**Folding pocket quadcopter**

**Who it is for**
- An importer that fills the gadget shelves of a large retail chain. The contract is renewed each year, and the return rate decides it.
- Buyers are beginners who fly indoors, crash often and carry the craft in a bag.
- The chain picks a new colour for the top each season. Nothing else may change with it.

**What it must do**
- Fly with four rotors, steered from the existing 2.4 GHz handset at up to 20 m.
- Hover for 0.11 h (about 6.5 minutes) on one charge, without payload.
- Lift a payload of 3 g.
- Show nose from tail in a dim room.
- Charge from a standard USB Micro-B lead at 5 V.

**Size and mass**
- Folded, with propellers fitted, it goes into a case of 95 × 75 × 36 mm inside.
- Ready to fly: 35 g at most.

**Folding**
- Arms fold and open by hand, without tools, with no more than 5 N at the arm's end.
- They stay put in flight and in the case.

**Rough handling**
- 10 N from a finger on an arm, level with the rotor's axis, pushing past either end of its travel.
- 10 N upward under one foot in a hard landing.
- 20 N from a thumb on the top.
- A blocked rotor is switched off within half a second.

**Service**
- The importer's repair desk changes a worn motor or a broken propeller with hand tools and no soldering.

**Volume**
- 200,000 a year.

**Open**
- Layout, materials, processes and suppliers.

## Design

**What has to go in the case**

The case leaves 75 mm one way and 95 mm the other. I start from the rotors, because they set the plan. Propellers of 38 mm on a pattern of 67.8 by 53 mm keep the blades outside the body's half width of 13.5 mm (33.9 − 19 = 14.9). With the arms open and the blades turned fore and aft, the craft measures 78 by 91 mm, so the fold has to bring one of these under 75.

Smaller propellers would shrink the craft, but hover power rises as the diameter falls. At 30 mm and equal blade efficiency it is 38/30 = 1.27 times as much, and 7 minutes become 5.5. So the propellers stay at 38 mm.

Each arm turns about an upright axis at x ±18.5, y ±19.8, with 16.8 mm from there to the rotor. The front arms fold rearward and the rear arms forward, 80° each. That leaves 2 mm between the snap lugs of the two motor pods on one side; 5° more would leave 0.4. With the blades turned to 45°, the folded craft is about 84 by 67 by 32 mm.

The other choice is a level axis, with the arms folding up. Then a landing works straight on the latch: 10 N × 16.8 mm = 168 N·mm, while a latch that a finger can overcome gives way at 30 to 55. An upright axis puts landings into the pivot and leaves the latch to resist only swinging.

**Lift and minutes**

I aim at 27 g. Adding up the pieces with their walls as drawn gives nearly 30 g (body 18, arms 4 × 2.4, rotors 4 × 0.5), so I size the lift for 30, or 7.5 g a rotor.

I estimate that the propeller needs 0.25 mN·m at 27,000 rpm for this. A coreless brushed motor of 6 × 15 mm is rated at 0.3, with a peak of 0.5. With 3 g of payload the torque rises by a tenth to 0.275. That is only 8% under the rating, so the propeller's torque has to be measured before this motor is settled. At full throttle on a half-spent cell I expect 33,000 rpm, 0.38 mN·m and 11 g each. That is 44 g against 33 g loaded, a ratio of 1.3: enough to climb, but not lively.

The motor turns 14,000 rpm per volt, so it gives 0.68 mN·m per ampere. A hover takes 0.37 A plus friction, say 0.4 A each, and 1.7 A in all with lamps and electronics. A 200 mAh cell lasts 0.2 / 1.7 = 0.118 h. A 150 mAh cell would save little more than a gram and stop before six minutes. The 702025 pouch measures 20.5 × 27 × 7.2 mm and sets the depth of the hull.

**An arm that hides its wires**

A one-piece arm would hold the motor by its grip or by glue alone, and leave its leads in an open groove. Glue rules out the repair desk, and open leads get torn. So the arm is two PA6 mouldings that meet at z 20.5. The lower cup carries the foot, the pivot eye and the motor's seat. The upper half has a lip over the motor, and a snap loop that catches under a barb on the cup. The two 0.5 mm leads leave the motor's bottom, rise in a rib, run through the beam, pass round the pivot behind a guard, and end in a plug after a slack loop of about 4 mm.

Three pairs of keys stop the halves sliding on each other, so the 5.1 by 4 mm beam bends as one box. Under 10 N on a foot I estimate 18 MPa in the beam and 20 in the post, both to be tested.

The arm turns on a post moulded into the hull, 3.8 mm at its foot and 3.0 above. A post held only at its foot would take the whole landing moment there, so a yoke joins the tops of each pair and carries the bending across the body. The screw seats the yoke on the post's end, which leaves the arm 0.1 mm of end play. Yoke and hull shrink differently, so the yoke's seats are slots 0.16 mm longer than wide.

**The click and the stops**

The yoke also carries the latch: a leaf for each arm, 1.05 mm thick, with a groove for two beads on the eye. At the top of a click the leaf lifts 0.7 mm over a length of 6, a strain of 1.5 × 1.05 × 0.7 / 6² = 3%. That calls for acetal, which also slides well on PA6. Each stop acts 2° before the bead is centred, so the leaf keeps pressing the arm on its stop and takes up the play. I expect 30 to 55 N·mm to leave the click, or 1.8 to 3.3 N at the rotor. The rotor's own reaction is about 0.5 N·mm at the motor's peak.

When open, a notch in the cup meets the end of the shoulder's wall between 3.7 and 4.6 mm from the axis. A finger's 10 N becomes 168 / 4.1 = 41 N there. The face is radial, so the push runs along the wall and doesn't bend it. When folded, the beam meets a second wall 3 to 4 mm out, with 168 / 3.5 = 48 N.

**Shells, board and lamps**

At 200,000 a year, every plastic piece is injection moulded. The hull is black ABS with walls of 0.9 to 1.2 mm. Where the mould's halves shut on each other at slots, notches and vents, the edges lean 3° or more. Only the seat in the sloping nose needs a slide. The canopy is a separate ABS piece held by two screws from below, so the colour changes with one moulding and no screw shows in it.

The arms come in two hands, each serving two diagonal corners; the propellers do the same. One yoke serves front and rear.

The cell sits on foam tape, with 0.6 mm to swell under the board. The board is 0.8 mm FR4 with the controller, inertial sensor, radio, charger and motor switches. It limits the total to 4 A, where the cell can give 5. A shunt lets it stop all motors 0.2 s after one blocks. An upright panel in the tail has openings for the USB socket and the slide switch. Two blue lamps shine through the canopy's front, a white one sits in a disc in the nose, and a red one stands on the board under a slot in the canopy's tail. If it only glowed through the plastic, a dark top would hide it. The slot runs on toward the tail, so that the lamp shows from above and also from behind, down to about 15° over the craft's level. From lower down, the slot's rear edge hides it, as that stands 0.9 mm higher than the lamp's tip.

**Putting it together**

Lamp and disc go into the nose, then pad and cell, then the finished board over two dowels. Each arm is closed round its motor and dropped on its post, and the plugs go in from above. The yokes follow with four screws, then the canopy, and the propellers last.

To change a motor, the desk pulls the propeller, takes off canopy and yoke, unplugs and lifts the arm, and eases the loop over its barb. Motor, lamp and cell plugs have two, three and five poles, so none fits a socket of another kind.

**Check against the brief**

- Case: met, at 84 × 67 × 32 mm with the blades at 45°, in 95 × 75 × 36 mm.
- Mass: met, at 27 g intended and 30 g by the sum, against 35 g allowed.
- Hover of 0.11 h: to be tested. The sum gives 0.118 h, a thin margin that uses the cell's full charge. The cell must give 0.187 Ah at 1.7 A; if its discharge curve shows less, the craft has to get lighter.
- Payload of 3 g: to be tested. The estimated lift is 1.3 times the loaded weight.
- Radio at 20 m and the handset link: to be tested, with a quarter-wave wire aerial.
- Nose from tail: to be tested, with a dark top too. Blue and white lamps mark the nose, a red one the tail. From behind, a dark top hides the red one from an eye less than about 15° over the craft's level, so the slot must run on down to the canopy's rear edge.
- USB Micro-B: met by the socket; charging to be tested.
- Folding force: 1.8 to 3.3 N expected; to be tested.
- Arms staying put: to be tested. The latch's estimated 30 N·mm is far above the rotor's reaction, but a hard knock from ahead on a front arm still folds it. I accept that, since an arm that yields is less likely to break.
- 10 N past the stops: to be tested. The open stop's face is small; I expect about 28 MPa and a lasting set of 0.1°. Whether that grows with each push is still to be worked out; if it does, the shoulder's wall must be thicker there.
- 10 N under a foot, and 20 N on the canopy: to be tested.
- Blocked rotor: set to 0.2 s; to be tested.
- Service without soldering: met, if spare motors come with their plugs fitted. The snap loop's life over repeated openings is to be tested.
- Colour change: met for the moulding, as one piece changes. It has openings over the red lamp and the blue ones, but dark colours must wait for the longer slot.
- Volume: not shown yet. The process suits it, but cavities, cycle times and assembly time for 200,000 a year need a sum; cost is not worked out here.

Two trade-offs remain open. The leaves stay slightly bent all their life, so the clicks may soften; acetal's creep data must show how far, and whether the leaf needs more thickness. The blades are 0.3 mm thick at their edges so that they fill in the mould, which costs some lift. If the payload test falls short, the blade's form must change.

design.py (build123d, millimetres) builds the pieces and their assembly, and ends with product, the parts list, where each made piece names the folder of its shop programs. Its other words: bodies: what moves as one, the first standing still; joins: how the copies of a body hold; joints: a tree, each at 0 in the pose drawn; holds_by: the pair that keeps a setting, or hand, or load; stops: copies that meet at the end of a range; followers: pushed along until they touch; cables: drawn only; order: each copy with the way it comes from, and how far; show: about six seconds of the product at work; limbs: a latch, tab or flap that bends as part of its piece; yearly: how many are made in a year; spec: the ratings, loads, sizes and flows of such a product; drives: what moves each axis; tools: tool points with their payload; balances: it walks, flies, swims or balances. Part 1 of 2:

FILE: design.py
"""Folding pocket quadcopter. The nose points to -y, so the craft's own left is +x."""
from functools import cache
from math import cos, radians, sin, tan

from build123d import *


# Axes
PIVOT_X, PIVOT_Y = 18.5, 19.8
ARM_LENGTH, ARM_SWEEP = 16.8, 23.5
SHOULDER_SWEEP = 36
FOLD = 80  # toward the middle of the body
CORNERS = {"front left": (1, -1), "rear right": (-1, 1), "rear left": (1, 1), "front right": (-1, -1)}
FRONT = ["front left", "front right"]
BLADE_ANGLES = {"front left": 37, "rear right": 23, "rear left": -19, "front right": -26}

# Body
WALL, END_WALL, INSIDE_ROUND, RIB_ROOT, DRAFT, RIB_DRAFT = 1, 1.2, 0.5, 0.3, 1, 0.6
SHUT_OFF = 3.5  # the lean of an opening's edge where the mould's halves shut on each other
BELLY_Z, BELLY_HALF, BELLY_END = 8.4, 11.9, 26.2
WAIST_Z, WAIST_HALF = 18.5, 13.45
END_LEAN = 26.7  # the tail leans as the nose does
NOSE_ROUND = 0.3
SEAM_Z, SEAM_END, SEAM_DROP, SIDE_TAPER = 22.8, 31.5, 3.6, 2.9
CREASE = [  # y, the crease's x and z, the crown over it
    (-35, 7.9, 20.8, 0.5),
    (-28, 9.1, 25.8, 0.6),
    (-21, 9.9, 28.7, 0.7),
    (-14, 10.4, 30.3, 0.7),
    (-7, 10.7, 31.1, 0.6),
    (0, 11.0, 31.4, 0.55),
    (7, 11.1, 31.3, 0.6),
    (14, 10.9, 30.6, 0.85),
    (21, 10.2, 28.8, 1.0),
    (28, 9.1, 25.8, 0.8),
    (35, 7.9, 20.8, 0.5),
]
SIDE_FULL = 0.78  # how much of the canopy's side stands upright before it turns in
RIM, REBATE, SEAM_PLAY, LIP_ROUND = 0.5, 0.4, 0.15, 0.25  # the canopy's lip over nose and tail
WINDOW = {23: [(8.5, -29.2), (10.1, -26.7), (9.2, -24.5), (6.7, -26)],  # a lamp window's corners at two heights; its faces lean over 3 degrees
          28: [(8.8, -30.9), (12, -27), (9.5, -23.9), (6.1, -25.8)]}
TAIL_WINDOW, TAIL_WINDOW_Y, TAIL_WINDOW_Z = (5, 3.4), 25.4, 24  # a slot over the red lamp, set toward the tail to show it from behind, down to about 15 degrees over level
FLOOR_Z = BELLY_Z + WALL
VENT_LENGTH, VENT_WIDTH, VENT_YS = 6, 1.5, (17, 20, 23)  # ahead of the cell and behind it
PANEL_Y, PANEL_Z, PANEL_WALL, TAIL_SILL = 32.8, 16.4, 0.9, 18.3  # an upright panel in the tail for switch and socket

# Nose disc
DISC_D, DISC_Z, DISC_CONE, DISC_PLAY = 13.2, 14.4, 30, 0.04
DISH_D, DISH_DEPTH, LAMP_BOSS_D, LAMP_DEPTH, LED_PLAY = 5.4, 0.6, 5, 3.45, 0.06

# Shoulders
SHOULDER_R, SHOULDER_LENGTH, CHEEK_WALL = 4.6, 14, 0.9
CHEEK_Z, SLOT_Z, CAP_Z0, CAP_Z1 = 16.8, 18.4, 22.6, 25.85
CAP_SLOPE, CAP_ROUND, CHEEK_ROUND, CHEEK_ROOT = 1, 3, 1.3, 0.35
SLOT_LENGTH = 7.3
WELL_D, WELL_Z, WELL_EASE, CAP_BOSS_R = 3.7, 24.4, 0.2, 2.3
PIN_D, PIN_Z, PIN_FOOT_D, PIN_STEP_Z, ROOT_ROUND = 3, 23.6, 3.8, 19.4, 0.2  # the screw reaches down into the pin's thick foot
SOCKET_SLOT = 0.16  # a yoke's seats and screw holes are slots along its bar; its leaves centre it until the screws are tight
PIN_PLAY, THRUST_Z = 0.1, 18  # the arm rests on the cheek's floor, with as much play under the cap as on the pin
STOP_Y, STOP_THICK, STOP_END, STOP_Z = 3, 1, 8.6, 22.3  # the wall in the slot that ends the folding
OPEN_STOP, OPEN_STOP_Z = 32, 20.3  # the angle from the open beam at which the shoulder's wall ends square, and up to where
SILL_Z = 20.2
# The detent: a leaf with a V groove. A bead centred in it bends it by LEAF_PRESS; the arm meets its stop BEAD_SHORT degrees before
# that, so the bead stays on one flank and holds the arm against the stop, and its eye against the pin
LEAF_R, LEAF_THICK, LEAF_WIDTH, LEAF_Z0, LEAF_Z1, LEAF_SWING = 2.8, 1.05, 4.2, 18.4, 25.1, 6.5
GROOVE_FLANK, GROOVE_DEPTH, LEAF_PRESS, BEAD_SHORT, CLICK_LEAD = 50, 0.6, 0.18, 2, 0.4
CAP_X, BAR_Y, BAR_WIDTH, BAR_Z = 9.6, 15.1, 4.2, 25.5
GUSSET_X, GUSSET_Z, GUSSET_THICK = 7, 17.5, 0.9

# Arms
BEAM_HALF, BEAM_Z0, BEAM_Z1, JOINT_Z, ARM_WALL, EDGE_ROUND = 2.55, 18.5, 22.5, 20.5, 0.8, 0.2
EYE_R, EYE_Z0, ROOF_Z = 2.6, THRUST_Z, BEAM_Z1 - ARM_WALL
GUARD_Z0 = EYE_Z0 + 0.3  # guard and beads pass over the rounds at the foot of the cheek's walls
SLEEVE_R, CHANNEL, GUARD_R, GUARD_END, GUARD_PLAY = 2.2, 0.6, 3.4, -125, 0.1  # the leads' covered way round the pin
BEAD_R, BEAD_REACH, BEAD_Z = 0.7, 3.5, 19.1
POD_R, POD_Z0, POD_Z1, POD_ROUND = 3.92, 7.2, 26, 0.95
MOUTH_D, MOUTH_DEPTH, LIP_D = 5.8, 0.35, 5
RIB_HALF, RIB_REACH, RIB_ROUND = 1.7, 5.4, 0.8
ANKLE_R, ANKLE_Z, ANKLE_ROUND, TOE_R, TOE_ROUND = 2.82, 3.5, 0.5, 2.15, 1.9
LUG_HALF, LUG_GAP, LUG_R, LUG_IN = 2.2, 1.4, 4.85, 4.05
BARB_R, BARB_HALF, BARB_Z, BARB_LAND = 4.38, 1.2, 18.35, 0.4
SNAP_ROOM = 0.2  # the loop's bridge passes the barb by this much when the arm's halves are shut
LUG_Z0, BRIDGE_Z, KNEE_Z, LUG_Z1 = 17.2, BARB_Z - SNAP_ROOM, 21, 24.6
WAY_END, WAY_HALF = 12.6, 1.1  # of the hollow in the beam
KEY_XS, KEY_LENGTH, KEY_THICK, KEY_HEIGHT, KEY_LEAD, KEY_PLAY = (5.2, 8, 10.8), 1.6, 0.7, 1.1, 0.2, 0.02
LEAD_IN = 0.3

# Motor: coreless 6 x 15
MOTOR_D, MOTOR_LENGTH, MOTOR_Z, MOTOR_GRIP, SEAT_LENGTH, LEDGE_R = 6, 15, 10, 0.09, 3, 2.4
MOTOR_PLAY, LIP_Z = 0.1, MOTOR_Z + MOTOR_LENGTH + 0.2
SHAFT_D, SHAFT_OUT, SHAFT_GRIP = 0.8, 5, 0.08

# Propellers
HUB_R, HUB_Z0, HUB_Z1, HUB_ROUND, HUB_WAIST = 1.7, 25.6, 31.8, 1.2, 28
DIMPLE_R, DIMPLE_DEPTH = 0.45, 0.2
BORE_R, BORE_MOUTH, BORE_LEAD = 0.48, 0.75, 0.8
BLADE_CAMBER = 0.07  # of the chord
BLADE_LAND = 0.3  # blunt edges, and the thinnest blade that the mould fills
BLADE = [  # radius, leading edge y and z, trailing edge y and z, thickness
    (0.8, 1.0, 29.9, -1.1, 28.6, 0.65),
    (3, 1.7, 29.95, -1.9, 28.4, 0.65),
    (6, 2.2, 30, -2.4, 28.3, 0.65),
    (9, 2.4, 30, -2.45, 28.3, 0.65),
    (12, 2.4, 30, -2.3, 28.45, 0.6),
    (15, 2.2, 29.95, -1.8, 28.75, 0.6),
    (17, 1.85, 29.9, -1.2, 29.05, 0.55),
    (18.2, 1.35, 29.8, -0.6, 29.3, 0.5),
    (18.8, 0.9, 29.7, -0.1, 29.45, 0.4),
    (19, 0.65, 29.65, 0.15, 29.55, 0.35),
]

# Screws: tapping, 1.4 x 6 and 1.4 x 10
SCREW_D, SCREW_LENGTH, LONG_SCREW, HEAD_D, HEAD_HEIGHT = 1.4, 6, 10, 2.7, 1.16
PILOT_D, CLEAR_D, SCREW_ROOM = 1.1, 1.6, 0.7

# Cell: 702025 pouch at its largest, with the protection board taped on its nose end; it has 0.6 to swell under the board
CELL, CELL_PLAY, CELL_RIB_X, CELL_RIB_HEIGHT = (20.5, 27, 7.2), 0.25, 2.6, 2.8
PAD, PAD_ROUND = (16, 22, 0.5), 1

# Flight board and what stands on it
BOARD_Z, BOARD_THICK = 17.7, 0.8
BOARD_TOP = BOARD_Z + BOARD_THICK
BOARD_HALF, BOARD_WAIST, BOARD_NOSE_HALF, BOARD_NOSE, BOARD_TAIL_HALF = 11.2, 15, 9.7, -29.1, 9.25
BOARD_TAIL, BOARD_ROUND = PANEL_Y - PANEL_WALL - 0.2, 0.8
NOTCH, NOTCH_END, BOARD_HOLE = 6.2, -18, 1.8  # the leads of cell and nose lamp come up through the open notch
POST_X, POST_Y, POST_D, SINK_D = 6.4, 20.5, 2.9, 3.2
BOSS_D, BOSS_STEP, BOSS_CORE = 3.3, 4.2, 9.8
BOARD_SCREWS = [(POST_X, -POST_Y), (-POST_X, POST_Y)]
CANOPY_SCREWS = [(-POST_X, -POST_Y), (POST_X, POST_Y)]
DOWEL_X, DOWEL_D, DOWEL_PLAY, DOWEL_SLOT, DOWEL_Z = 9, 1.2, 0.1, 1.7, 19.2
DOWELS = [(DOWEL_X, -POST_Y), (-DOWEL_X, POST_Y)]  # in a hole and a slot of the board
SINK_Z = BOARD_Z - 1
LED_D, LED_FLANGE, LED_FOOT, LED_HEIGHT, LED_PITCH, LED_LEGS, LED_HOLE = 3, 3.8, 1, 5.16, 2.54, 4, 0.9  # T-1
LED_X, LED_Y, RED_LED_Y, SPACER_HEIGHT = 7.8, -25.8, 24.5, 2
PLUG_PITCH, SOCKET_DEPTH, SOCKET_HEIGHT, SOCKET_WALL, PLUG_HEIGHT = 1.2, 4.5, 1.4, 0.5, 1.6  # Pico-EZmate
MOTOR_SOCKET_X, MOTOR_SOCKET_Y, LAMP_SOCKET_Y, CELL_SOCKET_Y = 8.1, 9.5, 13, -13
LAMP_POLES, CELL_POLES = 3, 5  # the motors' plugs have two, so lamp, cell and motors each have a plug of their own
SWITCH_X, SWITCH_Y, SWITCH_BODY, SWITCH_TRAVEL, KNOB = -4.45, 29.7, (6.7, 2.6, 1.4), 1.5, (1.3, 3, 0.9)  # MK-12C02
SWITCH_PEGS, SWITCH_PEG_D = 3, 0.9
CHARGE_X, CHARGE_Y, CHARGE_BODY, CHARGE_REACH = 4.35, 29.05, (7.5, 5, 2.45), 3.4  # USB Micro-B receptacle
CHARGE_MOUTH, CHARGE_TONGUE = (6.9, 3.5, 1.85), (5, 2.7, 0.6)  # USB Micro-B
CHARGE_PEGS, CHARGE_PEG_Y, CHARGE_PEG_D, CHARGE_LEGS, CHARGE_LEG_Y, CHARGE_LEG = 5, -1.46, 0.85, 7, 1.24, (1.3, 0.6)
TAIL_OPENINGS = [(SWITCH_X, KNOB[0] + SWITCH_TRAVEL + 0.6), (CHARGE_X, CHARGE_BODY[0] + 0.5)]
AERIAL_X, AERIAL_Y, AERIAL_D, AERIAL_FOOT, AERIAL_RISE, AERIAL_RUN, AERIAL_BEND = -9.1, -5.5, 0.6, 2, 9.5, 18, 1.2
AERIAL_TURN = 78  # clear of the plugs, which go in from above
MOTOR_LEAD_D, CELL_LEAD_D, SLACK_LOOP = 0.5, 0.7, 4

ON_FLOOR = (Align.CENTER, Align.CENTER, Align.MIN)
HANGING = (Align.CENTER, Align.CENTER, Align.MAX)


def slope(angle):
    return tan(radians(angle))


def polar(radius, angle):
    return radius * cos(radians(angle)), radius * sin(radians(angle))


def seam_z(y):
    return SEAM_Z - SEAM_DROP * (y / SEAM_END) ** 2


def narrowing(y):
    return SIDE_TAPER * (y / SEAM_END) ** 2


def end_y(z):
    return BELLY_END + (z - BELLY_Z) * slope(END_LEAN)


def level(z):
    return Plane.XY.offset(z)


def across(y):
    """A sketch plane across the body."""
    return Plane.XZ.offset(-y)


def nearest(sketch, x, y):
    return sketch.vertices().sort_by_distance((x, y, 0))[0]


def hand(name):
    """1 for the corners whose arm folds and whose rotor turns anticlockwise, seen from above; else -1."""
    return -CORNERS[name][0] * CORNERS[name][1]


def heading(name, sweep):
    sx, sy = CORNERS[name]
    return sy * sweep if sx > 0 else 180 - sy * sweep


def pivot(name, sweep=ARM_SWEEP):
    """The place of a folding axis, with x pointing outward at this sweep."""
    sx, sy = CORNERS[name]
    return Pos(sx * PIVOT_X, sy * PIVOT_Y) * Rot(Z=heading(name, sweep))


def pod(name, z=0):
    return pivot(name) * Pos(ARM_LENGTH, 0, z)


def rotor(name, z=0):
    return Pos(pod(name, z).position) * Rot(Z=BLADE_ANGLES[name])


def at_shoulders(shape, names=CORNERS):
    """A feature of the front left shoulder, drawn about its pivot, at these shoulders."""
    other = shape.mirror(Plane.XZ)
    return [pivot(name, SHOULDER_SWEEP) * (shape if hand(name) > 0 else other) for name in names]


NOSE = Plane((0, -end_y(DISC_Z), DISC_Z), x_dir=(1, 0, 0), z_dir=(0, -cos(radians(END_LEAN)), -sin(radians(END_LEAN))))
POD_AXIS = Axis((ARM_LENGTH, 0, 0), (0, 0, 1))
POD_SECTION = Plane.XZ.shift_origin((ARM_LENGTH, 0, 0))
ARM_SET = SHOULDER_SWEEP - ARM_SWEEP  # the open arm against its shoulder
BEADS = [Rot(Z=180 - ARM_SET - turn) * Pos(X=BEAD_REACH - BEAD_R) for turn in (-BEAD_SHORT, FOLD + BEAD_SHORT)]
SOCKETS = {name: Pos(sx * MOTOR_SOCKET_X, sy * MOTOR_SOCKET_Y, BOARD_TOP) * Rot(Z=-90 * sx) for name, (sx, sy) in CORNERS.items()}
LAMP_SOCKET = Pos(0, LAMP_SOCKET_Y, BOARD_TOP)
CELL_SOCKET = Pos(0, CELL_SOCKET_Y, BOARD_TOP)
BLUE_LAMPS = [Pos(side * LED_X, LED_Y, BOARD_TOP) * Rot(Z=90) for side in (1, -1)]
RED_LAMP = Pos(0, RED_LED_Y, BOARD_TOP) * Rot(Z=90)
NOSE_LAMP = NOSE.location * Pos(Z=-LAMP_DEPTH - LED_FOOT)


# The outer form, from which the mouldings are cut

@cache
def tub(inset=0):
    """The hull's belly and sides, running on past the ends and the seam."""
    with BuildPart() as form:
        for y in (-36, 0, 36):
            waist = WAIST_HALF - narrowing(y) - inset
            belly = BELLY_HALF - narrowing(y) - 0.75 * inset
            with BuildSketch(across(y)):
                with BuildLine():
                    side = Line((waist + 10 * slope(DRAFT), WAIST_Z + 10), (waist, WAIST_Z))
                    bilge = TangentArc(side @ 1, (belly, BELLY_Z + inset), tangent=side % 1)
                    mirror(about=Plane.YZ)
                    for end in (side @ 0, bilge @ 1):
                        Line(end, (-end.X, end.Y))
                make_face()
        loft()
    return form.part


@cache
def arch(inset=0):
    """The canopy's crowned top and round sides, running on past the ends and under the seam."""
    with BuildPart() as form:
        for y, x, z, crown in CREASE:
            foot = (WAIST_HALF + 0.08 - narrowing(y) - inset, seam_z(y) - 1 - inset)
            toward_end = (y / SEAM_END) ** 2
            crease = (x - 0.5 * inset, z - inset * (1 + 0.2 * toward_end))
            upright = (SIDE_FULL - 0.2 * toward_end) * (crease[1] - foot[1])
            with BuildSketch(across(y)):
                with BuildLine():
                    Bezier(foot, (foot[0] - upright * slope(DRAFT), foot[1] + upright), crease)
                    mirror(about=Plane.YZ)
                    ThreePointArc(crease, (0, crease[1] + crown), (-crease[0], crease[1]))
                    Line(foot, (-foot[0], foot[1]))
                make_face()
        loft()
    return form.part


@cache
def between_ends(inset=0):
    """All that lies between the leaning planes of nose and tail."""
    with BuildPart() as form:
        with BuildSketch(Plane.YZ):
            low, high = (end_y(z) - inset / cos(radians(END_LEAN)) for z in (0, 40))
            Polygon((-low, 0), (low, 0), (high, 40), (-high, 40), align=None)
        extrude(amount=30, both=True)
    return form.part


@cache
def tail_panel(inset=0):
    """The step that stands out of the leaning tail"""
    with BuildPart() as form:
        with BuildSketch(level(PANEL_Z + inset)):
            with Locations((0, PANEL_Y - inset)):
                Rectangle(3 * WAIST_HALF, 5, align=(Align.CENTER, Align.MAX))
        extrude(amount=8, taper=-RIB_DRAFT)
    return form.part


@cache
def under_seam():
    """All that lies under the arched seam of hull and canopy."""
    with BuildPart() as form:
        with BuildSketch(Plane.YZ):
            with BuildLine():
                seam = ThreePointArc(*[(y, seam_z(y)) for y in (-37, 0, 37)])
                Polyline(seam @ 1, (80, seam_z(37)), (80, -30), (-80, -30), (-80, seam_z(37)), seam @ 0)
            make_face()
        extrude(amount=80, both=True)
    return form.part


@cache
def lower_cheek(inset=0):
    """A shoulder under its cap, about the pivot, with x pointing outward."""
    with BuildPart() as form:
        with BuildSketch(level(CAP_Z0)):
            with Locations((-SHOULDER_LENGTH / 2, 0)):
                SlotCenterToCenter(SHOULDER_LENGTH, 2 * (SHOULDER_R - inset))
        extrude(amount=CHEEK_Z + inset - CAP_Z0, taper=DRAFT)
        fillet(form.edges().group_by(Axis.Z)[0], CHEEK_ROUND - inset)
    return form.part


@cache
def upper_cheek(inset=0):
    """A shoulder's cap: rounded, and falling toward its tip."""
    with BuildPart() as form:
        with BuildSketch(level(CAP_Z0)):
            with Locations((-SHOULDER_LENGTH / 2, 0)):
                SlotCenterToCenter(SHOULDER_LENGTH, 2 * (SHOULDER_R - inset))
        extrude(amount=6, taper=DRAFT)
        split(bisect_by=Plane(Pos(Z=CAP_Z1 - inset) * Rot(Y=CAP_SLOPE)), keep=Keep.BOTTOM)
        fillet(form.faces().sort_by(Axis.Z)[-1].edges(), CAP_ROUND - inset)
    return form.part


@cache
def shoulder_way(play):
    """The way that a shoulder takes through the canopy's side."""
    with BuildPart() as form:
        with BuildSketch(Plane.YZ) as section:
            top = CAP_Z1 + play
            low, high = (SHOULDER_R + play + (CAP_Z1 - CAP_ROUND - z) * slope(SHUT_OFF) for z in (CHEEK_Z, top))
            Polygon((-low, CHEEK_Z), (low, CHEEK_Z), (high, top), (-high, top), align=None)
            fillet(section.vertices().group_by(Axis.Y)[-1], CAP_ROUND + play)
        extrude(amount=SHOULDER_LENGTH - 2, dir=(-1, 0, slope(CAP_SLOPE)))
    return form.part


def open_stop(top, root):
    """What lies behind the open stop's face, in the arm's coordinates. The face is radial, so the arm pushes along the shoulder's wall."""
    lean = (top - SLOT_Z) * slope(SHUT_OFF)
    with BuildPart() as form:
        with BuildSketch(Plane.YZ.rotated((0, 0, -OPEN_STOP))) as section:
            Polygon((-SHOULDER_R, THRUST_Z), (CHEEK_WALL, THRUST_Z), (CHEEK_WALL, SLOT_Z), (0, SLOT_Z), (-lean, top), (-SHOULDER_R, top),
                    align=None)
            fillet(nearest(section, 0, SLOT_Z), root)
        extrude(amount=SLOT_LENGTH)
    return form.part


@cache
def arm_slot():
    """The opening that an arm swings in; at its near end the wall's lower half runs on into the arm's notch and stops the open arm."""
    floor_z = BEAM_Z0 + EDGE_ROUND
    half = BEAM_HALF - (JOINT_Z - floor_z) * slope(DRAFT) - (floor_z - SLOT_Z) * slope(SHUT_OFF)
    flank = [Vector(x, -half).rotate(Axis.Z, ARM_SET) for x in (0, 7)]
    with BuildPart() as form:
        with BuildSketch(level(SLOT_Z)):
            Polygon(*flank, (7, 6), (-SLOT_LENGTH, 6), (-SLOT_LENGTH, STOP_Y), align=None)
        extrude(amount=CAP_Z0 + 1 - SLOT_Z, taper=-SHUT_OFF)
        add(Rot(Z=ARM_SET) * open_stop(OPEN_STOP_Z, ROOT_ROUND), mode=Mode.SUBTRACT)
    return form.part


@cache
def tail_openings():
    """Notches for the switch and the charge socket; the canopy closes them above."""
    with BuildPart() as form:
        with BuildSketch(level(TAIL_SILL)):
            for x, width in TAIL_OPENINGS:
                with Locations((x, end_y(TAIL_SILL))):
                    Rectangle(width, 7)
        extrude(amount=7, taper=-SHUT_OFF)
    return form.part


@cache
def lamp_windows():
    with BuildPart() as form:
        for z, corners in WINDOW.items():
            with BuildSketch(level(z)):
                Polygon(*corners, align=None)
        loft()
        mirror(about=Plane.YZ)
        with BuildSketch(level(TAIL_WINDOW_Z)):
            with Locations((0, TAIL_WINDOW_Y)):
                SlotOverall(*TAIL_WINDOW, rotation=90)
        extrude(amount=7, taper=-SHUT_OFF)
    return form.part


@cache
def disc_seat():
    """The countersunk hole that centres the nose disc."""
    with BuildPart() as form:
        with BuildSketch(NOSE):
            Circle(DISC_D / 2)
        extrude(amount=-END_WALL, taper=DISC_CONE)
    return form.part


@cache
def vents():
    with BuildPart() as form:
        with BuildSketch(level(BELLY_Z)):
            with Locations(*[(0, end * y) for y in VENT_YS for end in (1, -1)]):
                SlotOverall(VENT_LENGTH, VENT_WIDTH)
        extrude(amount=WALL, taper=-3 * DRAFT)
    return form.part


@cache
def screw_sinks(grow=0):
    """Wells in the belly for the canopy's screws; grown by a wall, the posts that they form inside."""
    with BuildPart() as form:
        top = SINK_Z + grow * (BOARD_Z - SINK_Z) / WALL
        with BuildSketch(level(top)):
            with Locations(*CANOPY_SCREWS):
                Circle(SINK_D / 2 + grow)
        extrude(amount=BELLY_Z + grow / 2 - top, taper=-RIB_DRAFT)
    return form.part


# Mouldings of the body

def pin_outline(play=0):
    """From the cheek's floor up: the pin's foot, a cone, and the stem, with their draft."""
    step = (PIN_FOOT_D - PIN_D) / 2
    rows = [(PIN_FOOT_D, THRUST_Z), (PIN_FOOT_D, PIN_STEP_Z + play), (PIN_D, PIN_STEP_Z + play + step), (PIN_D, PIN_Z)]
    return [((d + play) / 2 - (z - PIN_STEP_Z) * slope(RIB_DRAFT), z) for d, z in rows]


def pivot_pin():
    """The post that an arm turns on."""
    floor, outline = CHEEK_Z + CHEEK_WALL / 2, pin_outline()
    with BuildPart() as pin:
        with BuildSketch(Plane.XZ) as section:
            Polygon((0, floor), (EYE_R, floor), (EYE_R, THRUST_Z), *outline, (0, PIN_Z), align=None)
            fillet(nearest(section, *outline[0]), ROOT_ROUND)
            chamfer(nearest(section, *outline[-1]), LEAD_IN)
        revolve()
    return pin.part


def pilot(clamped):
    """The cored hole for a short screw that clamps this thickness."""
    depth = SCREW_LENGTH - clamped + SCREW_ROOM
    with BuildPart() as hole:
        Cone(PILOT_D / 2 - depth * slope(RIB_DRAFT), PILOT_D / 2, depth, align=HANGING)
        Cone(SCREW_D / 2 - LEAD_IN, SCREW_D / 2, LEAD_IN, align=HANGING)
    return hole.part


def fold_stop():
    """A wall set back in the slot. The folded beam meets its end, and it passes the push on to the shoulder's side."""
    turn = ARM_SET + FOLD
    flank = [(-BEAM_HALF / sin(radians(turn)) + y / slope(turn), y) for y in (STOP_Y, STOP_Y + STOP_THICK)]
    with BuildPart() as wall:
        with BuildSketch(level(JOINT_Z)) as section:
            Polygon(*flank, (-STOP_END, STOP_Y + STOP_THICK), (STOP_THICK - STOP_END, STOP_Y), align=None)
            fillet(nearest(section, *flank[1]), EDGE_ROUND)
        extrude(section.sketch, amount=STOP_Z - JOINT_Z, taper=RIB_DRAFT)
        extrude(section.sketch, amount=THRUST_Z - JOINT_Z, taper=-RIB_DRAFT)
    return wall.part


def cheek_rooms():
    """The hollows of the four cheeks, rounded where floor, walls, stop and sill meet."""
    place = pivot("front left", SHOULDER_SWEEP)
    with BuildPart() as room:
        with BuildSketch(level(CAP_Z0)):
            with Locations((-SHOULDER_LENGTH / 2, 0)):
                SlotCenterToCenter(SHOULDER_LENGTH, 2 * (SHOULDER_R - CHEEK_WALL))
        extrude(amount=THRUST_Z - CAP_Z0, taper=DRAFT)
        add([fold_stop(), place.inverse() * sill()], mode=Mode.SUBTRACT)
        low = room.edges().filter_by(lambda edge: edge.bounding_box().max.Z < SILL_Z + 0.01)
        fillet(low.filter_by(lambda edge: abs(edge.center().Z - WAIST_Z) > 0.01), CHEEK_ROOT)
    return at_shoulders(room.part)


@cache
def hull_room():
    with BuildPart() as room:
        add(tub(WALL) & (between_ends(END_WALL) + tail_panel(PANEL_WALL)))
        floor = room.edges().filter_by(lambda edge: edge.bounding_box().min.Z < FLOOR_Z + 0.1)
        panel = room.edges().filter_by(lambda edge: edge.center().Y > BELLY_END and PANEL_Z < edge.center().Z < SEAM_Z)
        fillet(floor + panel, INSIDE_ROUND)
        for ribs in (cell_ribs(), posts()):
            add(ribs, mode=Mode.SUBTRACT)
            fillet(room.edges(Select.NEW), RIB_ROOT)
    return room.part


@cache
def sill():
    """The side wall runs on across each shoulder's mouth, under the motor's leads"""
    with BuildPart() as form:
        add(tub())
        split(bisect_by=level(SILL_Z), keep=Keep.BOTTOM)
    return form.part


def webs(x, y, top):
    """Four thin webs, one in each quarter of the hull, from x out into the side wall."""
    with BuildPart() as form:
        with BuildSketch(level(top)):
            with GridLocations(x + WAIST_HALF, 2 * y, 2, 2):
                Rectangle(WAIST_HALF - x, GUSSET_THICK)
        extrude(amount=BELLY_Z - top, taper=-RIB_DRAFT)
    return form.part


def cell_ribs():
    """Low ribs round the cell. Those at its ends rise to gussets under the shoulders."""
    top = FLOOR_Z + CELL_RIB_HEIGHT
    with BuildPart() as ribs:
        add(webs(CELL_RIB_X, (CELL[1] + GUSSET_THICK) / 2 + CELL_PLAY + 0.1, GUSSET_Z))
        with BuildSketch(level(top)):
            Rectangle(2 * GUSSET_X, 2 * POST_Y)
        extrude(amount=GUSSET_Z - top, taper=-RIB_DRAFT, mode=Mode.SUBTRACT)
        add(webs(CELL[0] / 2 + CELL_PLAY, CELL[1] / 4, top))
    return ribs.part


def posts():
    """Four posts under the board, each with a gusset to the side wall: two take its screws, two pass the canopy's."""
    with BuildPart() as form:
        with BuildSketch(level(BOARD_Z)):
            with Locations(*BOARD_SCREWS):
                Circle(POST_D / 2)
        extrude(amount=FLOOR_Z - WALL / 2 - BOARD_Z, taper=-RIB_DRAFT)
        add(screw_sinks(WALL))
        add(webs(GUSSET_X, POST_Y, GUSSET_Z))
        fillet(form.edges(Select.NEW).filter_by(lambda edge: edge.bounding_box().size.Z > WALL), RIB_ROOT)
    return form.part


def dowel():
    """It rises out of a post's gusset and locates the board"""
    with BuildPart() as pin:
        with BuildSketch(Plane.XZ) as section:
            foot, tip = [(DOWEL_D / 2 + (BOARD_Z - z) * slope(RIB_DRAFT), z) for z in (FLOOR_Z, DOWEL_Z)]
            Polygon((0, FLOOR_Z), foot, tip, (0, DOWEL_Z), align=None)
            chamfer(nearest(section, *tip), LEAD_IN)
        revolve()
    return pin.part


def make_hull():
    with BuildPart() as hull:
        ends = between_ends() + tail_panel()
        add(tub() & ends)
        fillet(hull.faces().sort_by_distance(NOSE.origin)[0].edges().filter_by(lambda edge: abs(edge.center().X) > DISC_D / 2), NOSE_ROUND)
        add(under_seam(), mode=Mode.INTERSECT)
        add((arch(WALL + SEAM_PLAY) - between_ends(END_WALL)) & ends)  # nose and tail rise into the canopy
        add((arch(RIM + SEAM_PLAY) - between_ends(REBATE)) & ends)
        add(at_shoulders(lower_cheek()))
        add(cheek_rooms(), mode=Mode.SUBTRACT)
        add(hull_room(), mode=Mode.SUBTRACT)
        add(at_shoulders(arm_slot()), mode=Mode.SUBTRACT)
        add(at_shoulders(fold_stop()))
        add(at_shoulders(pivot_pin()))
        with Locations(*[pivot(name) * Pos(Z=PIN_Z) for name in CORNERS]):
            add(pilot(WELL_Z - PIN_Z), mode=Mode.SUBTRACT)
        add(disc_seat(), mode=Mode.SUBTRACT)
        add(tail_openings(), mode=Mode.SUBTRACT)
        add(vents(), mode=Mode.SUBTRACT)

        # The posts' holes and the board's dowels
        add(screw_sinks(), mode=Mode.SUBTRACT)
        with Locations(*[(x, y, BOARD_Z) for x, y in BOARD_SCREWS]):
            add(pilot(BOARD_THICK), mode=Mode.SUBTRACT)
        with Locations(*[(x, y, BOARD_Z) for x, y in CANOPY_SCREWS]):
            Hole(CLEAR_D / 2, 2)
        with Locations(*DOWELS):
            add(dowel())
    return hull.part


def canopy_bosses():
    with BuildPart() as bosses:
        with BuildSketch(level(BOARD_TOP)):
            with Locations(*CANOPY_SCREWS):
                Circle(BOSS_D / 2)
        extrude(amount=12, taper=-RIB_DRAFT)
        add(arch(WALL / 2).fuse(under_seam()), mode=Mode.INTERSECT)
        with Locations(*[Pos(x, y, BOARD_TOP) * Rot(X=180) for x, y in CANOPY_SCREWS]):
            Hole(PILOT_D / 2, BOSS_CORE)
            Cone(SCREW_D / 2 + 0.03, CLEAR_D / 2, BOSS_STEP, align=HANGING, mode=Mode.SUBTRACT)
    return bosses.part


def make_canopy():
    with BuildPart() as canopy:
        add(arch() & between_ends())
        fillet(canopy.edges().filter_by(lambda edge: abs(edge.center().Y) > SEAM_END and edge.center().Z > seam_z(SEAM_END)), LIP_ROUND)
        add(under_seam(), mode=Mode.SUBTRACT)
        add(arch(WALL), mode=Mode.SUBTRACT)
        add(arch(RIM) - between_ends(REBATE + SEAM_PLAY), mode=Mode.SUBTRACT)  # rebates that locate it on nose and tail
        add(at_shoulders(shoulder_way(SEAM_PLAY)), mode=Mode.SUBTRACT)
        add(lamp_windows(), mode=Mode.SUBTRACT)
        add(canopy_bosses())
    return canopy.part


def cap_inside():
    """The boss that seats on the pivot pin, and the leaf that the arm's beads click into, with a lead-in at its tip."""
    roof, well = CAP_Z1 - CHEEK_WALL / 2, WELL_D / 2 + 0.65
    apex = BEAD_REACH - BEAD_R - LEAF_PRESS + BEAD_R / cos(radians(GROOVE_FLANK))
    flank = [(-x, (apex - x) / slope(GROOVE_FLANK)) for x in (LEAF_R, LEAF_R + GROOVE_DEPTH)]
    side = [(-LEAF_R - LEAF_THICK, LEAF_WIDTH / 2), (-LEAF_R, LEAF_WIDTH / 2), *flank]
    with BuildPart() as inside:
        with BuildSketch(level(LEAF_Z0)):
            Polygon(*[(x, -y) for x, y in side], *side[::-1], align=None)
        extrude(amount=roof - LEAF_Z0, taper=-RIB_DRAFT)
        split(bisect_by=Plane((-LEAF_R - CLICK_LEAD, 0, LEAF_Z0), z_dir=(-1, 0, 1)))
        with BuildSketch(Plane.XZ):
            Polygon((0, CAP_Z0), (CAP_BOSS_R, CAP_Z0), (well, WELL_Z), (well, roof - 0.3), (0, roof - 0.3), align=None)
        revolve()
    return inside.part


def screw_well():
    with BuildPart() as well:
        with BuildSketch(Plane.XZ):
            rim = WELL_D / 2 + 2 * WELL_EASE
            Polygon((0, WELL_Z), (WELL_D / 2 - 0.1, WELL_Z), (WELL_D / 2, CAP_Z1 - WELL_EASE), (rim, CAP_Z1 + WELL_EASE),
                    (0, CAP_Z1 + WELL_EASE), align=None)
        revolve()
    return well.part


def pin_socket():
    """The seat on a pivot pin, with its lead-in and the screw's hole. The two seats of a yoke take up 0.23 either way in the
    distance of the pins, as yoke and hull shrink differently"""
    with BuildPart() as socket:
        for width, top, lean in ((PIN_D + 2 * LEAD_IN, CAP_Z0 + LEAD_IN, 45), (PIN_D, PIN_Z, 0), (CLEAR_D, WELL_Z, 0)):
            with BuildSketch(level(CAP_Z0)):
                SlotCenterToCenter(SOCKET_SLOT, width)
            extrude(amount=top - CAP_Z0, taper=lean)
    return socket.part


def between_caps(half):
    with BuildPart() as form:
        with BuildSketch(level(CAP_Z0)):
            Rectangle(2 * half, 4 * PIVOT_Y)
        extrude(amount=6, taper=-DRAFT)
    return form.part


def cross_bar(inset=0):
    """A channel that carries the arms' bending across the body, from cap to cap."""
    with BuildPart() as bar:
        with BuildSketch(level(CAP_Z0)):
            with Locations((0, -BAR_Y)):
                Rectangle(2 * CAP_X + CHEEK_WALL - 1.2 * inset, BAR_WIDTH - 2 * inset)
        extrude(amount=BAR_Z - inset - CAP_Z0, taper=DRAFT)
    return bar.part


def make_shoulder_yoke():
    """The two front shoulder caps and the bar between them; turned round, it serves at the rear."""
    with BuildPart() as yoke:
        add(at_shoulders(upper_cheek(), FRONT))
        add(between_caps(CAP_X), mode=Mode.SUBTRACT)
        add(cross_bar())
        add(cross_bar(CHEEK_WALL), mode=Mode.SUBTRACT)
        add([room - between_caps(CAP_X + CHEEK_WALL) for room in at_shoulders(upper_cheek(CHEEK_WALL), FRONT)], mode=Mode.SUBTRACT)
        add(at_shoulders(cap_inside(), FRONT))
        add(at_shoulders(screw_well(), FRONT), mode=Mode.SUBTRACT)
        with Locations(*[pivot(name).position for name in FRONT]):
            add(pin_socket(), mode=Mode.SUBTRACT)
    return yoke.part


def make_nose_disc():
    rim, seat = DISC_D / 2 - DISC_PLAY, (LED_D + LED_PLAY) / 2
    with BuildPart() as disc:
        with BuildSketch(Plane.XZ) as section:
            Polygon((seat, -LAMP_DEPTH), (LAMP_BOSS_D / 2 - 0.05, -LAMP_DEPTH), (LAMP_BOSS_D / 2, -END_WALL),
                    (rim - END_WALL * slope(DISC_CONE), -END_WALL), (rim, 0), (DISH_D / 2, 0), (DISH_D / 2 - LEAD_IN, -DISH_DEPTH / 2),
                    (seat, -DISH_DEPTH), align=None)
            chamfer(nearest(section, seat, -LAMP_DEPTH), LEAD_IN)
        revolve()
    return disc.part


# Arms: two mouldings that meet at JOINT_Z and enclose the motor and its leads. Drawn about the pivot, the pod on +x.

def pod_r(z, at_joint=POD_R):
    return at_joint - abs(z - JOINT_Z) * slope(RIB_DRAFT)


def sector(radius, start, end):
    """A sketch: the slice of a disc about the pivot."""
    with BuildSketch() as slice_:
        with BuildLine():
            arc = CenterArc((0, 0), radius, start, end - start)
            Polyline(arc @ 1, (0, 0), arc @ 0)
        make_face()
    return slice_.sketch


def beam_and_rib(beam_z, rib_z, inset=0):
    """Half of the beam and of the rib on the pod's inner side, from the joint to these heights; inset: the way for the leads in them."""
    far = 0 if rib_z < JOINT_Z else -1
    with BuildPart() as form:
        with BuildSketch(level(JOINT_Z)):
            Rectangle(WAY_END + 2 * (ARM_WALL - inset), 2 * (WAY_HALF if inset else BEAM_HALF), align=(Align.MIN, Align.CENTER))
        extrude(amount=beam_z - JOINT_Z, taper=DRAFT)
        fillet(form.edges().filter_by(Axis.X).group_by(Axis.Z)[far], EDGE_ROUND)
        if inset:
            Cylinder(SLEEVE_R + CHANNEL, POD_Z1, align=ON_FLOOR, mode=Mode.SUBTRACT)
        with BuildSketch(level(JOINT_Z)):
            with Locations((ARM_LENGTH - RIB_REACH + inset, 0)):
                RectangleRounded(RIB_REACH - 1, 2 * (RIB_HALF - inset), RIB_ROUND - inset / 2, align=(Align.MIN, Align.CENTER))
        rib = extrude(amount=rib_z - JOINT_Z, taper=RIB_DRAFT, mode=Mode.PRIVATE)
        add(rib.fillet(EDGE_ROUND if far or inset else RIB_ROUND / 2, rib.edges().group_by(Axis.Z)[far]))
    return form.part


def eye_outline():
    """A sketch: the eye, swelling on its outer side to the guard over the leads."""
    with BuildSketch() as outline:
        Circle(EYE_R)
        add(sector(GUARD_R, GUARD_END, 0))
    return outline.sketch


def eye_bore():
    (foot, _), *outline = pin_outline(PIN_PLAY)
    with BuildPart() as form:
        with BuildSketch(Plane.XZ):
            Polygon((0, EYE_Z0), (foot + ROOT_ROUND, EYE_Z0), (foot, EYE_Z0 + ROOT_ROUND), *outline, (0, PIN_Z), align=None)
        revolve()
    return form.part


def bead():
    """A round-nosed rib on the eye, bevelled on top to lead the leaf on."""
    with BuildPart() as rib:
        with BuildSketch(level(GUARD_Z0)):
            Circle(BEAD_R)
            Rectangle(BEAD_R, 2 * BEAD_R, align=(Align.MAX, Align.CENTER))
        extrude(amount=BEAD_Z + CLICK_LEAD - GUARD_Z0)
        chamfer(rib.edges().group_by(Axis.Z)[-1].sort_by(Axis.X)[1:], CLICK_LEAD)
    return rib.part


def keys(play=0):
    """A sketch: three pairs of keys beside the leads' way. They keep the beam's halves from sliding, so that these bend as one box."""
    with BuildSketch() as outline:
        with Locations(*[(x, 0) for x in KEY_XS]), GridLocations(0, 2 * WAY_HALF + KEY_THICK, 1, 2):
            Rectangle(KEY_LENGTH + 2 * play, KEY_THICK + 4 * play)
    return outline.sketch


@cache
def barb():
    with BuildPart() as form:
        with BuildSketch(POD_SECTION):
            Polygon((POD_R - 0.4, BARB_Z), (BARB_R, BARB_Z), (BARB_R, BARB_Z + BARB_LAND), (POD_R - 0.1, JOINT_Z), (POD_R - 0.4, JOINT_Z), align=None)
        revolve(axis=POD_AXIS)
        with Locations((ARM_LENGTH + POD_R, 0, JOINT_Z)):
            Box(3, 2 * BARB_HALF, 6, mode=Mode.INTERSECT)
    return form.part


@cache
def cup_room():
    """The motor's seat and ledge, and the hollow of the foot. The leads' way slits the seat, so it springs like a collet."""
    seat, seat_z = (MOTOR_D - MOTOR_GRIP) / 2, MOTOR_Z + SEAT_LENGTH
    mouth, floor = MOTOR_D / 2 + 0.08, POD_Z0 + ARM_WALL
    ankle, toe = ANKLE_R - ARM_WALL, TOE_R - ARM_WALL
    with BuildPart() as room:
        with BuildSketch(POD_SECTION) as section:
            Polygon((0, ARM_WALL), (toe - 0.05, ARM_WALL), (toe, ANKLE_Z + ARM_WALL), (ankle - 0.05, ANKLE_Z + ARM_WALL), (ankle, floor),
                    (LEDGE_R, floor), (LEDGE_R, MOTOR_Z), (seat, MOTOR_Z), (seat, seat_z), (mouth, JOINT_Z - LEAD_IN),
                    (mouth + LEAD_IN / 2, JOINT_Z), (0, JOINT_Z), align=None)
            fillet(nearest(section, toe, ARM_WALL), TOE_ROUND - ARM_WALL)
        revolve(axis=POD_AXIS)
    return room.part


@cache
def arm_cup():
    with BuildPart() as cup:
        with BuildSketch(POD_SECTION) as section:
            ankle, toe = ANKLE_R - 0.05, TOE_R - 0.03
            Polygon((0, 0), (toe, 0), (TOE_R, ANKLE_Z), (ankle, ANKLE_Z), (ANKLE_R, POD_Z0), (pod_r(POD_Z0), POD_Z0),
                    (POD_R, JOINT_Z), (0, JOINT_Z), align=None)
            fillet(nearest(section, toe, 0), TOE_ROUND)
            fillet(nearest(section, ankle, ANKLE_Z), ANKLE_ROUND)
            fillet(nearest(section, POD_R, POD_Z0), POD_ROUND - 0.1)
        revolve(axis=POD_AXIS)
        add(beam_and_rib(BEAM_Z0, POD_Z0))
        add(open_stop(JOINT_Z, RIB_ROOT), mode=Mode.SUBTRACT)  # the notch that meets the open stop
        add(barb())

        # The eye, with a bead for each end of the travel
        with BuildSketch(level(EYE_Z0)):
            Circle(EYE_R)
        extrude(amount=GUARD_Z0 - EYE_Z0)
        with BuildSketch(level(GUARD_Z0)):
            add(eye_outline())
        extrude(amount=ROOF_Z - GUARD_PLAY / 2 - GUARD_Z0)
        with BuildSketch(level(JOINT_Z)):
            Circle(GUARD_R)
            Rectangle(GUARD_R, BEAM_HALF, align=Align.MIN, mode=Mode.INTERSECT)
        extrude(amount=ROOF_Z - GUARD_PLAY / 2 - JOINT_Z)
        with Locations(*BEADS):
            add(bead())
        add(eye_bore(), mode=Mode.SUBTRACT)

        # The leads are laid in the beam's way and pressed into the channel behind the guard before the top goes on
        add(beam_and_rib(BEAM_Z0 + ARM_WALL, POD_Z0 + ARM_WALL, ARM_WALL), mode=Mode.SUBTRACT)
        with BuildSketch(level(JOINT_Z)):
            add(sector(SLEEVE_R + CHANNEL, -180, 0))
            Rectangle(2 * GUARD_R, 2 * WAY_HALF, align=(Align.MIN, Align.CENTER))
            Circle(SLEEVE_R, mode=Mode.SUBTRACT)
        extrude(amount=ROOF_Z - JOINT_Z, mode=Mode.SUBTRACT)
        with BuildSketch(level(JOINT_Z)):
            add(keys())
        extrude(amount=KEY_HEIGHT)
        chamfer(cup.edges().filter_by_position(Axis.Z, JOINT_Z + KEY_HEIGHT - 0.01, JOINT_Z + KEY_HEIGHT + 0.01), KEY_LEAD)
        add(cup_room(), mode=Mode.SUBTRACT)
    return cup.part


@cache
def loop_window():
    with BuildPart() as window:
        with BuildSketch(level(BRIDGE_Z)):
            with Locations((ARM_LENGTH + POD_R, 0)):
                Rectangle(4, 2 * LUG_GAP)
        extrude(amount=POD_Z1 - BRIDGE_Z, taper=-RIB_DRAFT)
    return window.part


def snap_loop():
    """The lug on the pod's outer side: two cheeks and a bridge that catches under the cup's barb."""
    with BuildPart() as loop:
        with BuildSketch(POD_SECTION) as section:
            Polygon((LUG_IN + 0.04, LUG_Z0), (LUG_R - 0.05, LUG_Z0), (LUG_R, KNEE_Z), (POD_R - 0.1, LUG_Z1), (POD_R - 0.4, LUG_Z1),
                    (POD_R - 0.4, JOINT_Z), (LUG_IN, JOINT_Z), align=None)
            chamfer(nearest(section, LUG_IN, LUG_Z0), LEAD_IN)
        revolve(axis=POD_AXIS)
        with BuildPart(mode=Mode.INTERSECT):
            with BuildSketch(level(JOINT_Z)):
                with Locations((ARM_LENGTH + POD_R, 0)):
                    Rectangle(4, 2 * LUG_HALF)
            extrude(amount=5, both=True, taper=RIB_DRAFT)
        outer = loop.edges().filter_by(lambda edge: edge.center().X > ARM_LENGTH + LIP_D / 2 + 1 and edge.bounding_box().size.Z > 1)
        fillet(outer, EDGE_ROUND)
        add(loop_window(), mode=Mode.SUBTRACT)
    return loop.part


@cache
def arm_top():
    bore = (MOTOR_D + MOTOR_PLAY) / 2
    with BuildPart() as top:
        with BuildSketch(POD_SECTION) as section:
            Polygon((0, JOINT_Z), (POD_R, JOINT_Z), (pod_r(POD_Z1), POD_Z1), (0, POD_Z1), align=None)
            fillet(nearest(section, POD_R, POD_Z1), LEAD_IN)
        revolve(axis=POD_AXIS)
        add(beam_and_rib(BEAM_Z1, POD_Z1))
        add(snap_loop())
        with BuildSketch(level(ROOF_Z)):
            add(eye_outline())
        extrude(amount=ARM_WALL)
        add(eye_bore(), mode=Mode.SUBTRACT)

        # The way for the leads, room for the cup's eye, and seats for its keys
        add(beam_and_rib(ROOF_Z, LIP_Z, ARM_WALL), mode=Mode.SUBTRACT)
        with BuildSketch(level(JOINT_Z)):
            Circle(GUARD_R + GUARD_PLAY)
            add(keys(KEY_PLAY))
        extrude(amount=ROOF_Z - JOINT_Z, mode=Mode.SUBTRACT)

        # The motor's bore, under a lip
        with BuildSketch(POD_SECTION):
            Polygon((0, JOINT_Z), (bore + 0.2, JOINT_Z), (bore + 0.05, JOINT_Z + LEAD_IN), (bore, LIP_Z), (LIP_D / 2, LIP_Z),
                    (LIP_D / 2, POD_Z1 - MOUTH_DEPTH), (MOUTH_D / 2 - 0.1, POD_Z1 - MOUTH_DEPTH), (MOUTH_D / 2, POD_Z1), (0, POD_Z1), align=None)
        revolve(axis=POD_AXIS, mode=Mode.SUBTRACT)
    return top.part


def mirrored(shape):
    with BuildPart() as other:
        add(shape)
        mirror(about=Plane.XZ, mode=Mode.REPLACE)
    return other.part


def make_arm_cup_a():
    return arm_cup()


def make_arm_cup_b():
    return mirrored(arm_cup())


def make_arm_top_a():
    return arm_top()


def make_arm_top_b():
    return mirrored(arm_top())


@cache
def propeller():
    """Turns anticlockwise, seen from above. At 27000 rpm and 0.25 mN m it lifts 7.5 g; at full throttle on a half-spent cell,
    33000 rpm and 0.38 mN m, 11 g."""
    foot = HUB_R - (HUB_WAIST - HUB_Z0) * slope(DRAFT)
    with BuildPart() as screw:
        with BuildSketch(Plane.XZ) as section:
            Polygon((0, HUB_Z0), (foot, HUB_Z0), (HUB_R, HUB_WAIST), (HUB_R, HUB_Z1), (DIMPLE_R, HUB_Z1),
                    (DIMPLE_R - 0.1, HUB_Z1 - DIMPLE_DEPTH), (0, HUB_Z1 - DIMPLE_DEPTH), align=None)
            fillet(nearest(section, HUB_R, HUB_Z1), HUB_ROUND)
        revolve()
        for radius, y0, z0, y1, z1, thick in BLADE:
            lead, trail, land = Vector(y0, z0), Vector(y1, z1), Vector(0, BLADE_LAND / 2)
            with BuildSketch(Plane.YZ.offset(radius)):
                with BuildLine():
                    for side in (1, -1):
                        Spline(lead + side * land, (lead + trail) / 2 + (0, side * thick / 2 + BLADE_CAMBER * (y0 - y1)), trail + side * land)
                    for edge in (lead, trail):
                        Line(edge + land, edge - land)
                make_face()
        add(loft().rotate(Axis.Z, 180))

        # Three flats in the bore crush on the shaft, whose tip stops on the bore's end
        with BuildSketch(level(HUB_Z0)):
            Circle(BORE_R)
            RegularPolygon((SHAFT_D - SHAFT_GRIP) / 2, 3, major_radius=False, mode=Mode.INTERSECT)
        extrude(amount=MOTOR_Z + MOTOR_LENGTH + SHAFT_OUT - HUB_Z0, mode=Mode.SUBTRACT)
        with Locations((0, 0, HUB_Z0)):
            Cone(BORE_MOUTH, SHAFT_D / 2 - SHAFT_GRIP, BORE_LEAD, align=ON_FLOOR, mode=Mode.SUBTRACT)
    return screw.part


def make_propeller_a():
    return propeller()


def make_propeller_b():
    return mirrored(propeller())


# Board and pad

def board_outline():
    side = [(NOTCH / 2, NOTCH_END), (NOTCH / 2, BOARD_NOSE), (BOARD_NOSE_HALF, BOARD_NOSE), (BOARD_HALF, -BOARD_WAIST),
            (BOARD_HALF, BOARD_WAIST), (BOARD_TAIL_HALF, BOARD_TAIL)]
    with BuildSketch() as outline:
        Polygon(*side, *[(-x, y) for x, y in side[::-1]], align=None)
        fillet([v for v in outline.vertices() if abs(v.Y) > BOARD_WAIST + 1], BOARD_ROUND)
    return outline.sketch


def make_flight_board():
    with BuildPart() as board:
        with BuildSketch():
            add(board_outline())
            with Locations(*BOARD_SCREWS, *CANOPY_SCREWS):
                Circle(BOARD_HOLE / 2, mode=Mode.SUBTRACT)
            with Locations(DOWELS[0]):
                Circle((DOWEL_D + DOWEL_PLAY) / 2, mode=Mode.SUBTRACT)
            with Locations(DOWELS[1]):
                SlotOverall(DOWEL_SLOT, DOWEL_D + DOWEL_PLAY, rotation=90, mode=Mode.SUBTRACT)
            with Locations((LED_X, LED_Y), (-LED_X, LED_Y), (0, RED_LED_Y)), GridLocations(0, LED_PITCH, 1, 2):
                Circle(LED_HOLE / 2, mode=Mode.SUBTRACT)
            with Locations((SWITCH_X, SWITCH_Y)), GridLocations(SWITCH_PEGS, 0, 2, 1):
                Circle(SWITCH_PEG_D / 2, mode=Mode.SUBTRACT)
            with Locations((CHARGE_X, CHARGE_Y + CHARGE_PEG_Y)), GridLocations(CHARGE_PEGS, 0, 2, 1):
                Circle(CHARGE_PEG_D / 2, mode=Mode.SUBTRACT)
            with Locations((CHARGE_X, CHARGE_Y + CHARGE_LEG_Y)), GridLocations(CHARGE_LEGS, 0, 2, 1):
                SlotOverall(*CHARGE_LEG, rotation=90, mode=Mode.SUBTRACT)
        extrude(amount=BOARD_THICK)
    return board.part


def make_cell_pad():
    """Foam tape, sticky on both faces: it holds the cell on the hull's floor, so nothing presses on the board."""
    with BuildPart() as pad:
        with BuildSketch():
            RectangleRounded(PAD[0], PAD[1], PAD_ROUND)
        extrude(amount=PAD[2])
    return pad.part

# Bought parts; sockets and switch without their solder tails

def make_motor_can():
    """Steel can, end cap, and the tube that carries the magnet and two bronze bushes."""
    r, top, bush = MOTOR_D / 2, MOTOR_LENGTH, SHAFT_D / 2 + 0.02
    with BuildPart() as can:
        with BuildSketch(Plane.XZ) as section:
            Polygon((0, 0), (r, 0), (r, top), (bush, top), (bush, top - 1.2), (0.7, top - 1.2), (0.7, 5), (bush, 5), (bush, 3.8),
                    (2, 3.8), (2, top - 2), (1.2, top - 2), (1.2, top - 0.4), (r - 0.35, top - 0.4), (r - 0.35, 1), (0, 1), align=None)
            fillet(nearest(section, r, top), 0.3)
        revolve()
    return can.part


def make_motor_rotor():
    """Shaft, commutator and the self-supporting cup winding."""
    r, tip = SHAFT_D / 2, MOTOR_LENGTH + SHAFT_OUT
    with BuildPart() as armature:
        with BuildSketch(Plane.XZ) as section:
            Polygon((0, 1.05), (r, 1.05), (r, 1.3), (0.75, 1.3), (0.75, 2.8), (2.5, 2.8), (2.5, MOTOR_LENGTH - 1), (2.15, MOTOR_LENGTH - 1),
                    (2.15, 3.6), (r, 3.6), (r, tip), (0, tip), align=None)
            chamfer(nearest(section, r, tip), 0.1)
        revolve()
    return armature.part


def make_screw(length=SCREW_LENGTH):
    with BuildPart() as screw:
        with BuildSketch(Plane.XZ) as section:
            Polygon((0, -length), (0.15, -length), (SCREW_D / 2, 1.12 - length), (SCREW_D / 2, 0), (HEAD_D / 2, 0),
                    (HEAD_D / 2, HEAD_HEIGHT), (0, HEAD_HEIGHT), align=None)
            fillet(nearest(section, HEAD_D / 2, HEAD_HEIGHT), 0.55)
        revolve()
        with BuildSketch(level(HEAD_HEIGHT)):
            Rectangle(1.6, 0.4)
            Rectangle(0.4, 1.6)
        extrude(amount=-0.7, mode=Mode.SUBTRACT)
    return screw.part


def make_led():
    with BuildPart() as led:
        Cylinder(LED_D / 2, LED_HEIGHT - LED_D / 2, align=ON_FLOOR)
        with Locations((0, 0, LED_HEIGHT - LED_D / 2)):
            Sphere(LED_D / 2)
        Cylinder(LED_FLANGE / 2, LED_FOOT, align=ON_FLOOR)
        with GridLocations(LED_PITCH, 0, 2, 1):
            Box(0.5, 0.5, LED_LEGS, align=HANGING)
    return led.part


def make_led_spacer():
    with BuildPart() as spacer:
        Cylinder(LED_FLANGE / 2, SPACER_HEIGHT, align=ON_FLOOR)
        with GridLocations(LED_PITCH, 0, 2, 1):
            Hole(LED_HOLE / 2 - 0.05)
    return spacer.part


def make_cell():
    with BuildPart() as cell:
        Box(*CELL, align=ON_FLOOR)
        fillet(cell.edges().filter_by(Axis.Y), 1.5)
    return cell.part


def make_plug(poles=2, grip=0.04):
    """Its leads leave toward -y; a rib on one side of its back is the key."""
    width, depth = (poles + 1.5) * PLUG_PITCH - 2 * SOCKET_WALL + grip, SOCKET_DEPTH - 2 * SOCKET_WALL + grip
    with BuildPart() as plug:
        with BuildSketch(level(0.3)):
            Rectangle(width, depth)
            with Locations((0, -SOCKET_WALL)):
                Rectangle(poles * PLUG_PITCH - 0.2, depth)
            with Locations((PLUG_PITCH / 2, SOCKET_WALL / 2)):
                Rectangle(0.5, depth)
        extrude(amount=PLUG_HEIGHT - 0.3)
    return plug.part


def make_socket(poles=2):
    with BuildPart() as socket:
        Box((poles + 1.5) * PLUG_PITCH, SOCKET_DEPTH, SOCKET_HEIGHT, align=ON_FLOOR)
        add(make_plug(poles, grip=0), mode=Mode.SUBTRACT)
    return socket.part


def make_charge_socket():
    """USB Micro-B: a steel shell with two bevelled corners, round the tongue."""
    middle = CHARGE_BODY[2] / 2
    with BuildPart() as socket:
        for (width, depth, height), bevel, mode in ((CHARGE_BODY, 0.9, Mode.ADD), (CHARGE_MOUTH, 0.75, Mode.SUBTRACT)):
            with BuildSketch(across(CHARGE_REACH)) as section:
                with Locations((0, middle)):
                    Rectangle(width, height)
                chamfer(section.vertices().group_by(Axis.Y)[0], bevel)
            extrude(amount=depth, mode=mode)
        with Locations((0, CHARGE_REACH - CHARGE_MOUTH[1], middle + 0.3)):
            Box(*CHARGE_TONGUE, align=(Align.CENTER, Align.MIN, Align.CENTER))
    return socket.part


def make_switch_body():
    width, depth, height = SWITCH_BODY
    with BuildPart() as body:
        Box(*SWITCH_BODY, align=ON_FLOOR)
        with Locations((0, 0, height / 2)):
            Box(KNOB[0] + SWITCH_TRAVEL + 1, depth - 1, KNOB[2] + 0.1, mode=Mode.SUBTRACT)
            Box(KNOB[0] + SWITCH_TRAVEL + 0.1, depth, KNOB[2] + 0.1, align=(Align.CENTER, Align.MIN, Align.CENTER), mode=Mode.SUBTRACT)
    return body.part


def make_switch_knob():
    width, depth, height = SWITCH_BODY
    with BuildPart() as knob:
        with Locations((0, 0, height / 2)):
            Box(KNOB[0] + 1, depth - 1.1, KNOB[2])
            Box(KNOB[0], depth / 2 + KNOB[1], KNOB[2], align=(Align.CENTER, Align.MIN, Align.CENTER))
    return knob.part


def make_aerial():
    """A quarter wave at 2.4 GHz. Its foot lies flat on a pad, so no wire end stands under the board."""
    x, z = AERIAL_FOOT / 2 + AERIAL_BEND, AERIAL_D / 2
    with BuildPart() as aerial:
        with BuildLine() as way:
            knee = Vector(x, 0, AERIAL_RISE)
            FilletPolyline((-AERIAL_FOOT / 2, 0, z), (x, 0, z), knee, knee + polar(AERIAL_RUN, AERIAL_TURN), radius=AERIAL_BEND)
        with BuildSketch(Plane(way.line @ 0, z_dir=way.line % 0)):
            Circle(AERIAL_D / 2)
        sweep(path=way.line)
    return aerial.part


if __name__ == "__main__":
    cups, tops = (make_arm_cup_a(), make_arm_cup_b()), (make_arm_top_a(), make_arm_top_b())
    propellers = (make_propeller_a(), make_propeller_b())
    can, armature, screw, led = make_motor_can(), make_motor_rotor(), make_screw(), make_led()
    yoke, socket, plug, long_screw = make_shoulder_yoke(), make_socket(), make_plug(), make_screw(LONG_SCREW)
    hand_a, hand_b = ([name for name in CORNERS if hand(name) == way] for way in (1, -1))
    assembly = Compound(children=[
        Location() * make_hull(),  # Hull-1
        Location() * make_canopy(),  # Canopy-1
        *[Rot(Z=turn) * yoke for turn in (0, 180)],  # Shoulder yoke
        NOSE.location * make_nose_disc(),  # Nose disc-1
        *[pivot(name) * cups[0] for name in hand_a],  # Arm cup A
        *[pivot(name) * cups[1] for name in hand_b],  # Arm cup B
        *[pivot(name) * tops[0] for name in hand_a],  # Arm top A
        *[pivot(name) * tops[1] for name in hand_b],  # Arm top B
        *[rotor(name) * propellers[0] for name in hand_a],  # Propeller A
        *[rotor(name) * propellers[1] for name in hand_b],  # Propeller B
        *[pod(name, MOTOR_Z) * can for name in hand_a],  # Motor can
        *[rotor(name, MOTOR_Z) * armature for name in hand_a],  # Motor rotor
        *[pod(name, MOTOR_Z) * can for name in hand_b],  # Motor can CW
        *[rotor(name, MOTOR_Z) * armature for name in hand_b],  # Motor rotor CW
        Pos(Z=BOARD_Z) * make_flight_board(),  # Flight board-1
        Pos(Z=FLOOR_Z + PAD[2]) * make_cell(),  # Cell-1
        Pos(Z=FLOOR_Z) * make_cell_pad(),  # Cell pad-1
        NOSE_LAMP * led,  # White LED-1
        *[place * Pos(Z=SPACER_HEIGHT) * led for place in BLUE_LAMPS],  # Blue LED
        RED_LAMP * Pos(Z=SPACER_HEIGHT) * led,  # Red LED-1
        *[place * make_led_spacer() for place in [*BLUE_LAMPS, RED_LAMP]],  # LED spacer
        *[place * socket for place in SOCKETS.values()],  # Socket
        *[place * plug for place in SOCKETS.values()],  # Plug
        LAMP_SOCKET * make_socket(LAMP_POLES),  # Lamp socket-1
        LAMP_SOCKET * make_plug(LAMP_POLES),  # Lamp plug-1
        CELL_SOCKET * make_socket(CELL_POLES),  # Cell socket-1
        CELL_SOCKET * make_plug(CELL_POLES),  # Cell plug-1
        Pos(CHARGE_X, CHARGE_Y, BOARD_TOP) * make_charge_socket(),  # Charge socket-1
        Pos(SWITCH_X, SWITCH_Y, BOARD_TOP) * make_switch_body(),  # Switch body-1
        Pos(SWITCH_X + SWITCH_TRAVEL / 2, SWITCH_Y, BOARD_TOP) * make_switch_knob(),  # Switch knob-1
        Pos(AERIAL_X, AERIAL_Y, BOARD_TOP) * make_aerial(),  # Aerial-1
        *[pivot(name) * Pos(Z=WELL_Z) * screw for name in CORNERS],  # Pivot screw
        *[Pos(x, y, BOARD_TOP) * screw for x, y in BOARD_SCREWS],  # Board screw
        *[Pos(x, y, SINK_Z) * Rot(X=180) * long_screw for x, y in CANOPY_SCREWS],  # Canopy screw
    ])


# The product

NUMBER = {name: n for n, name in enumerate(CORNERS, 1)}
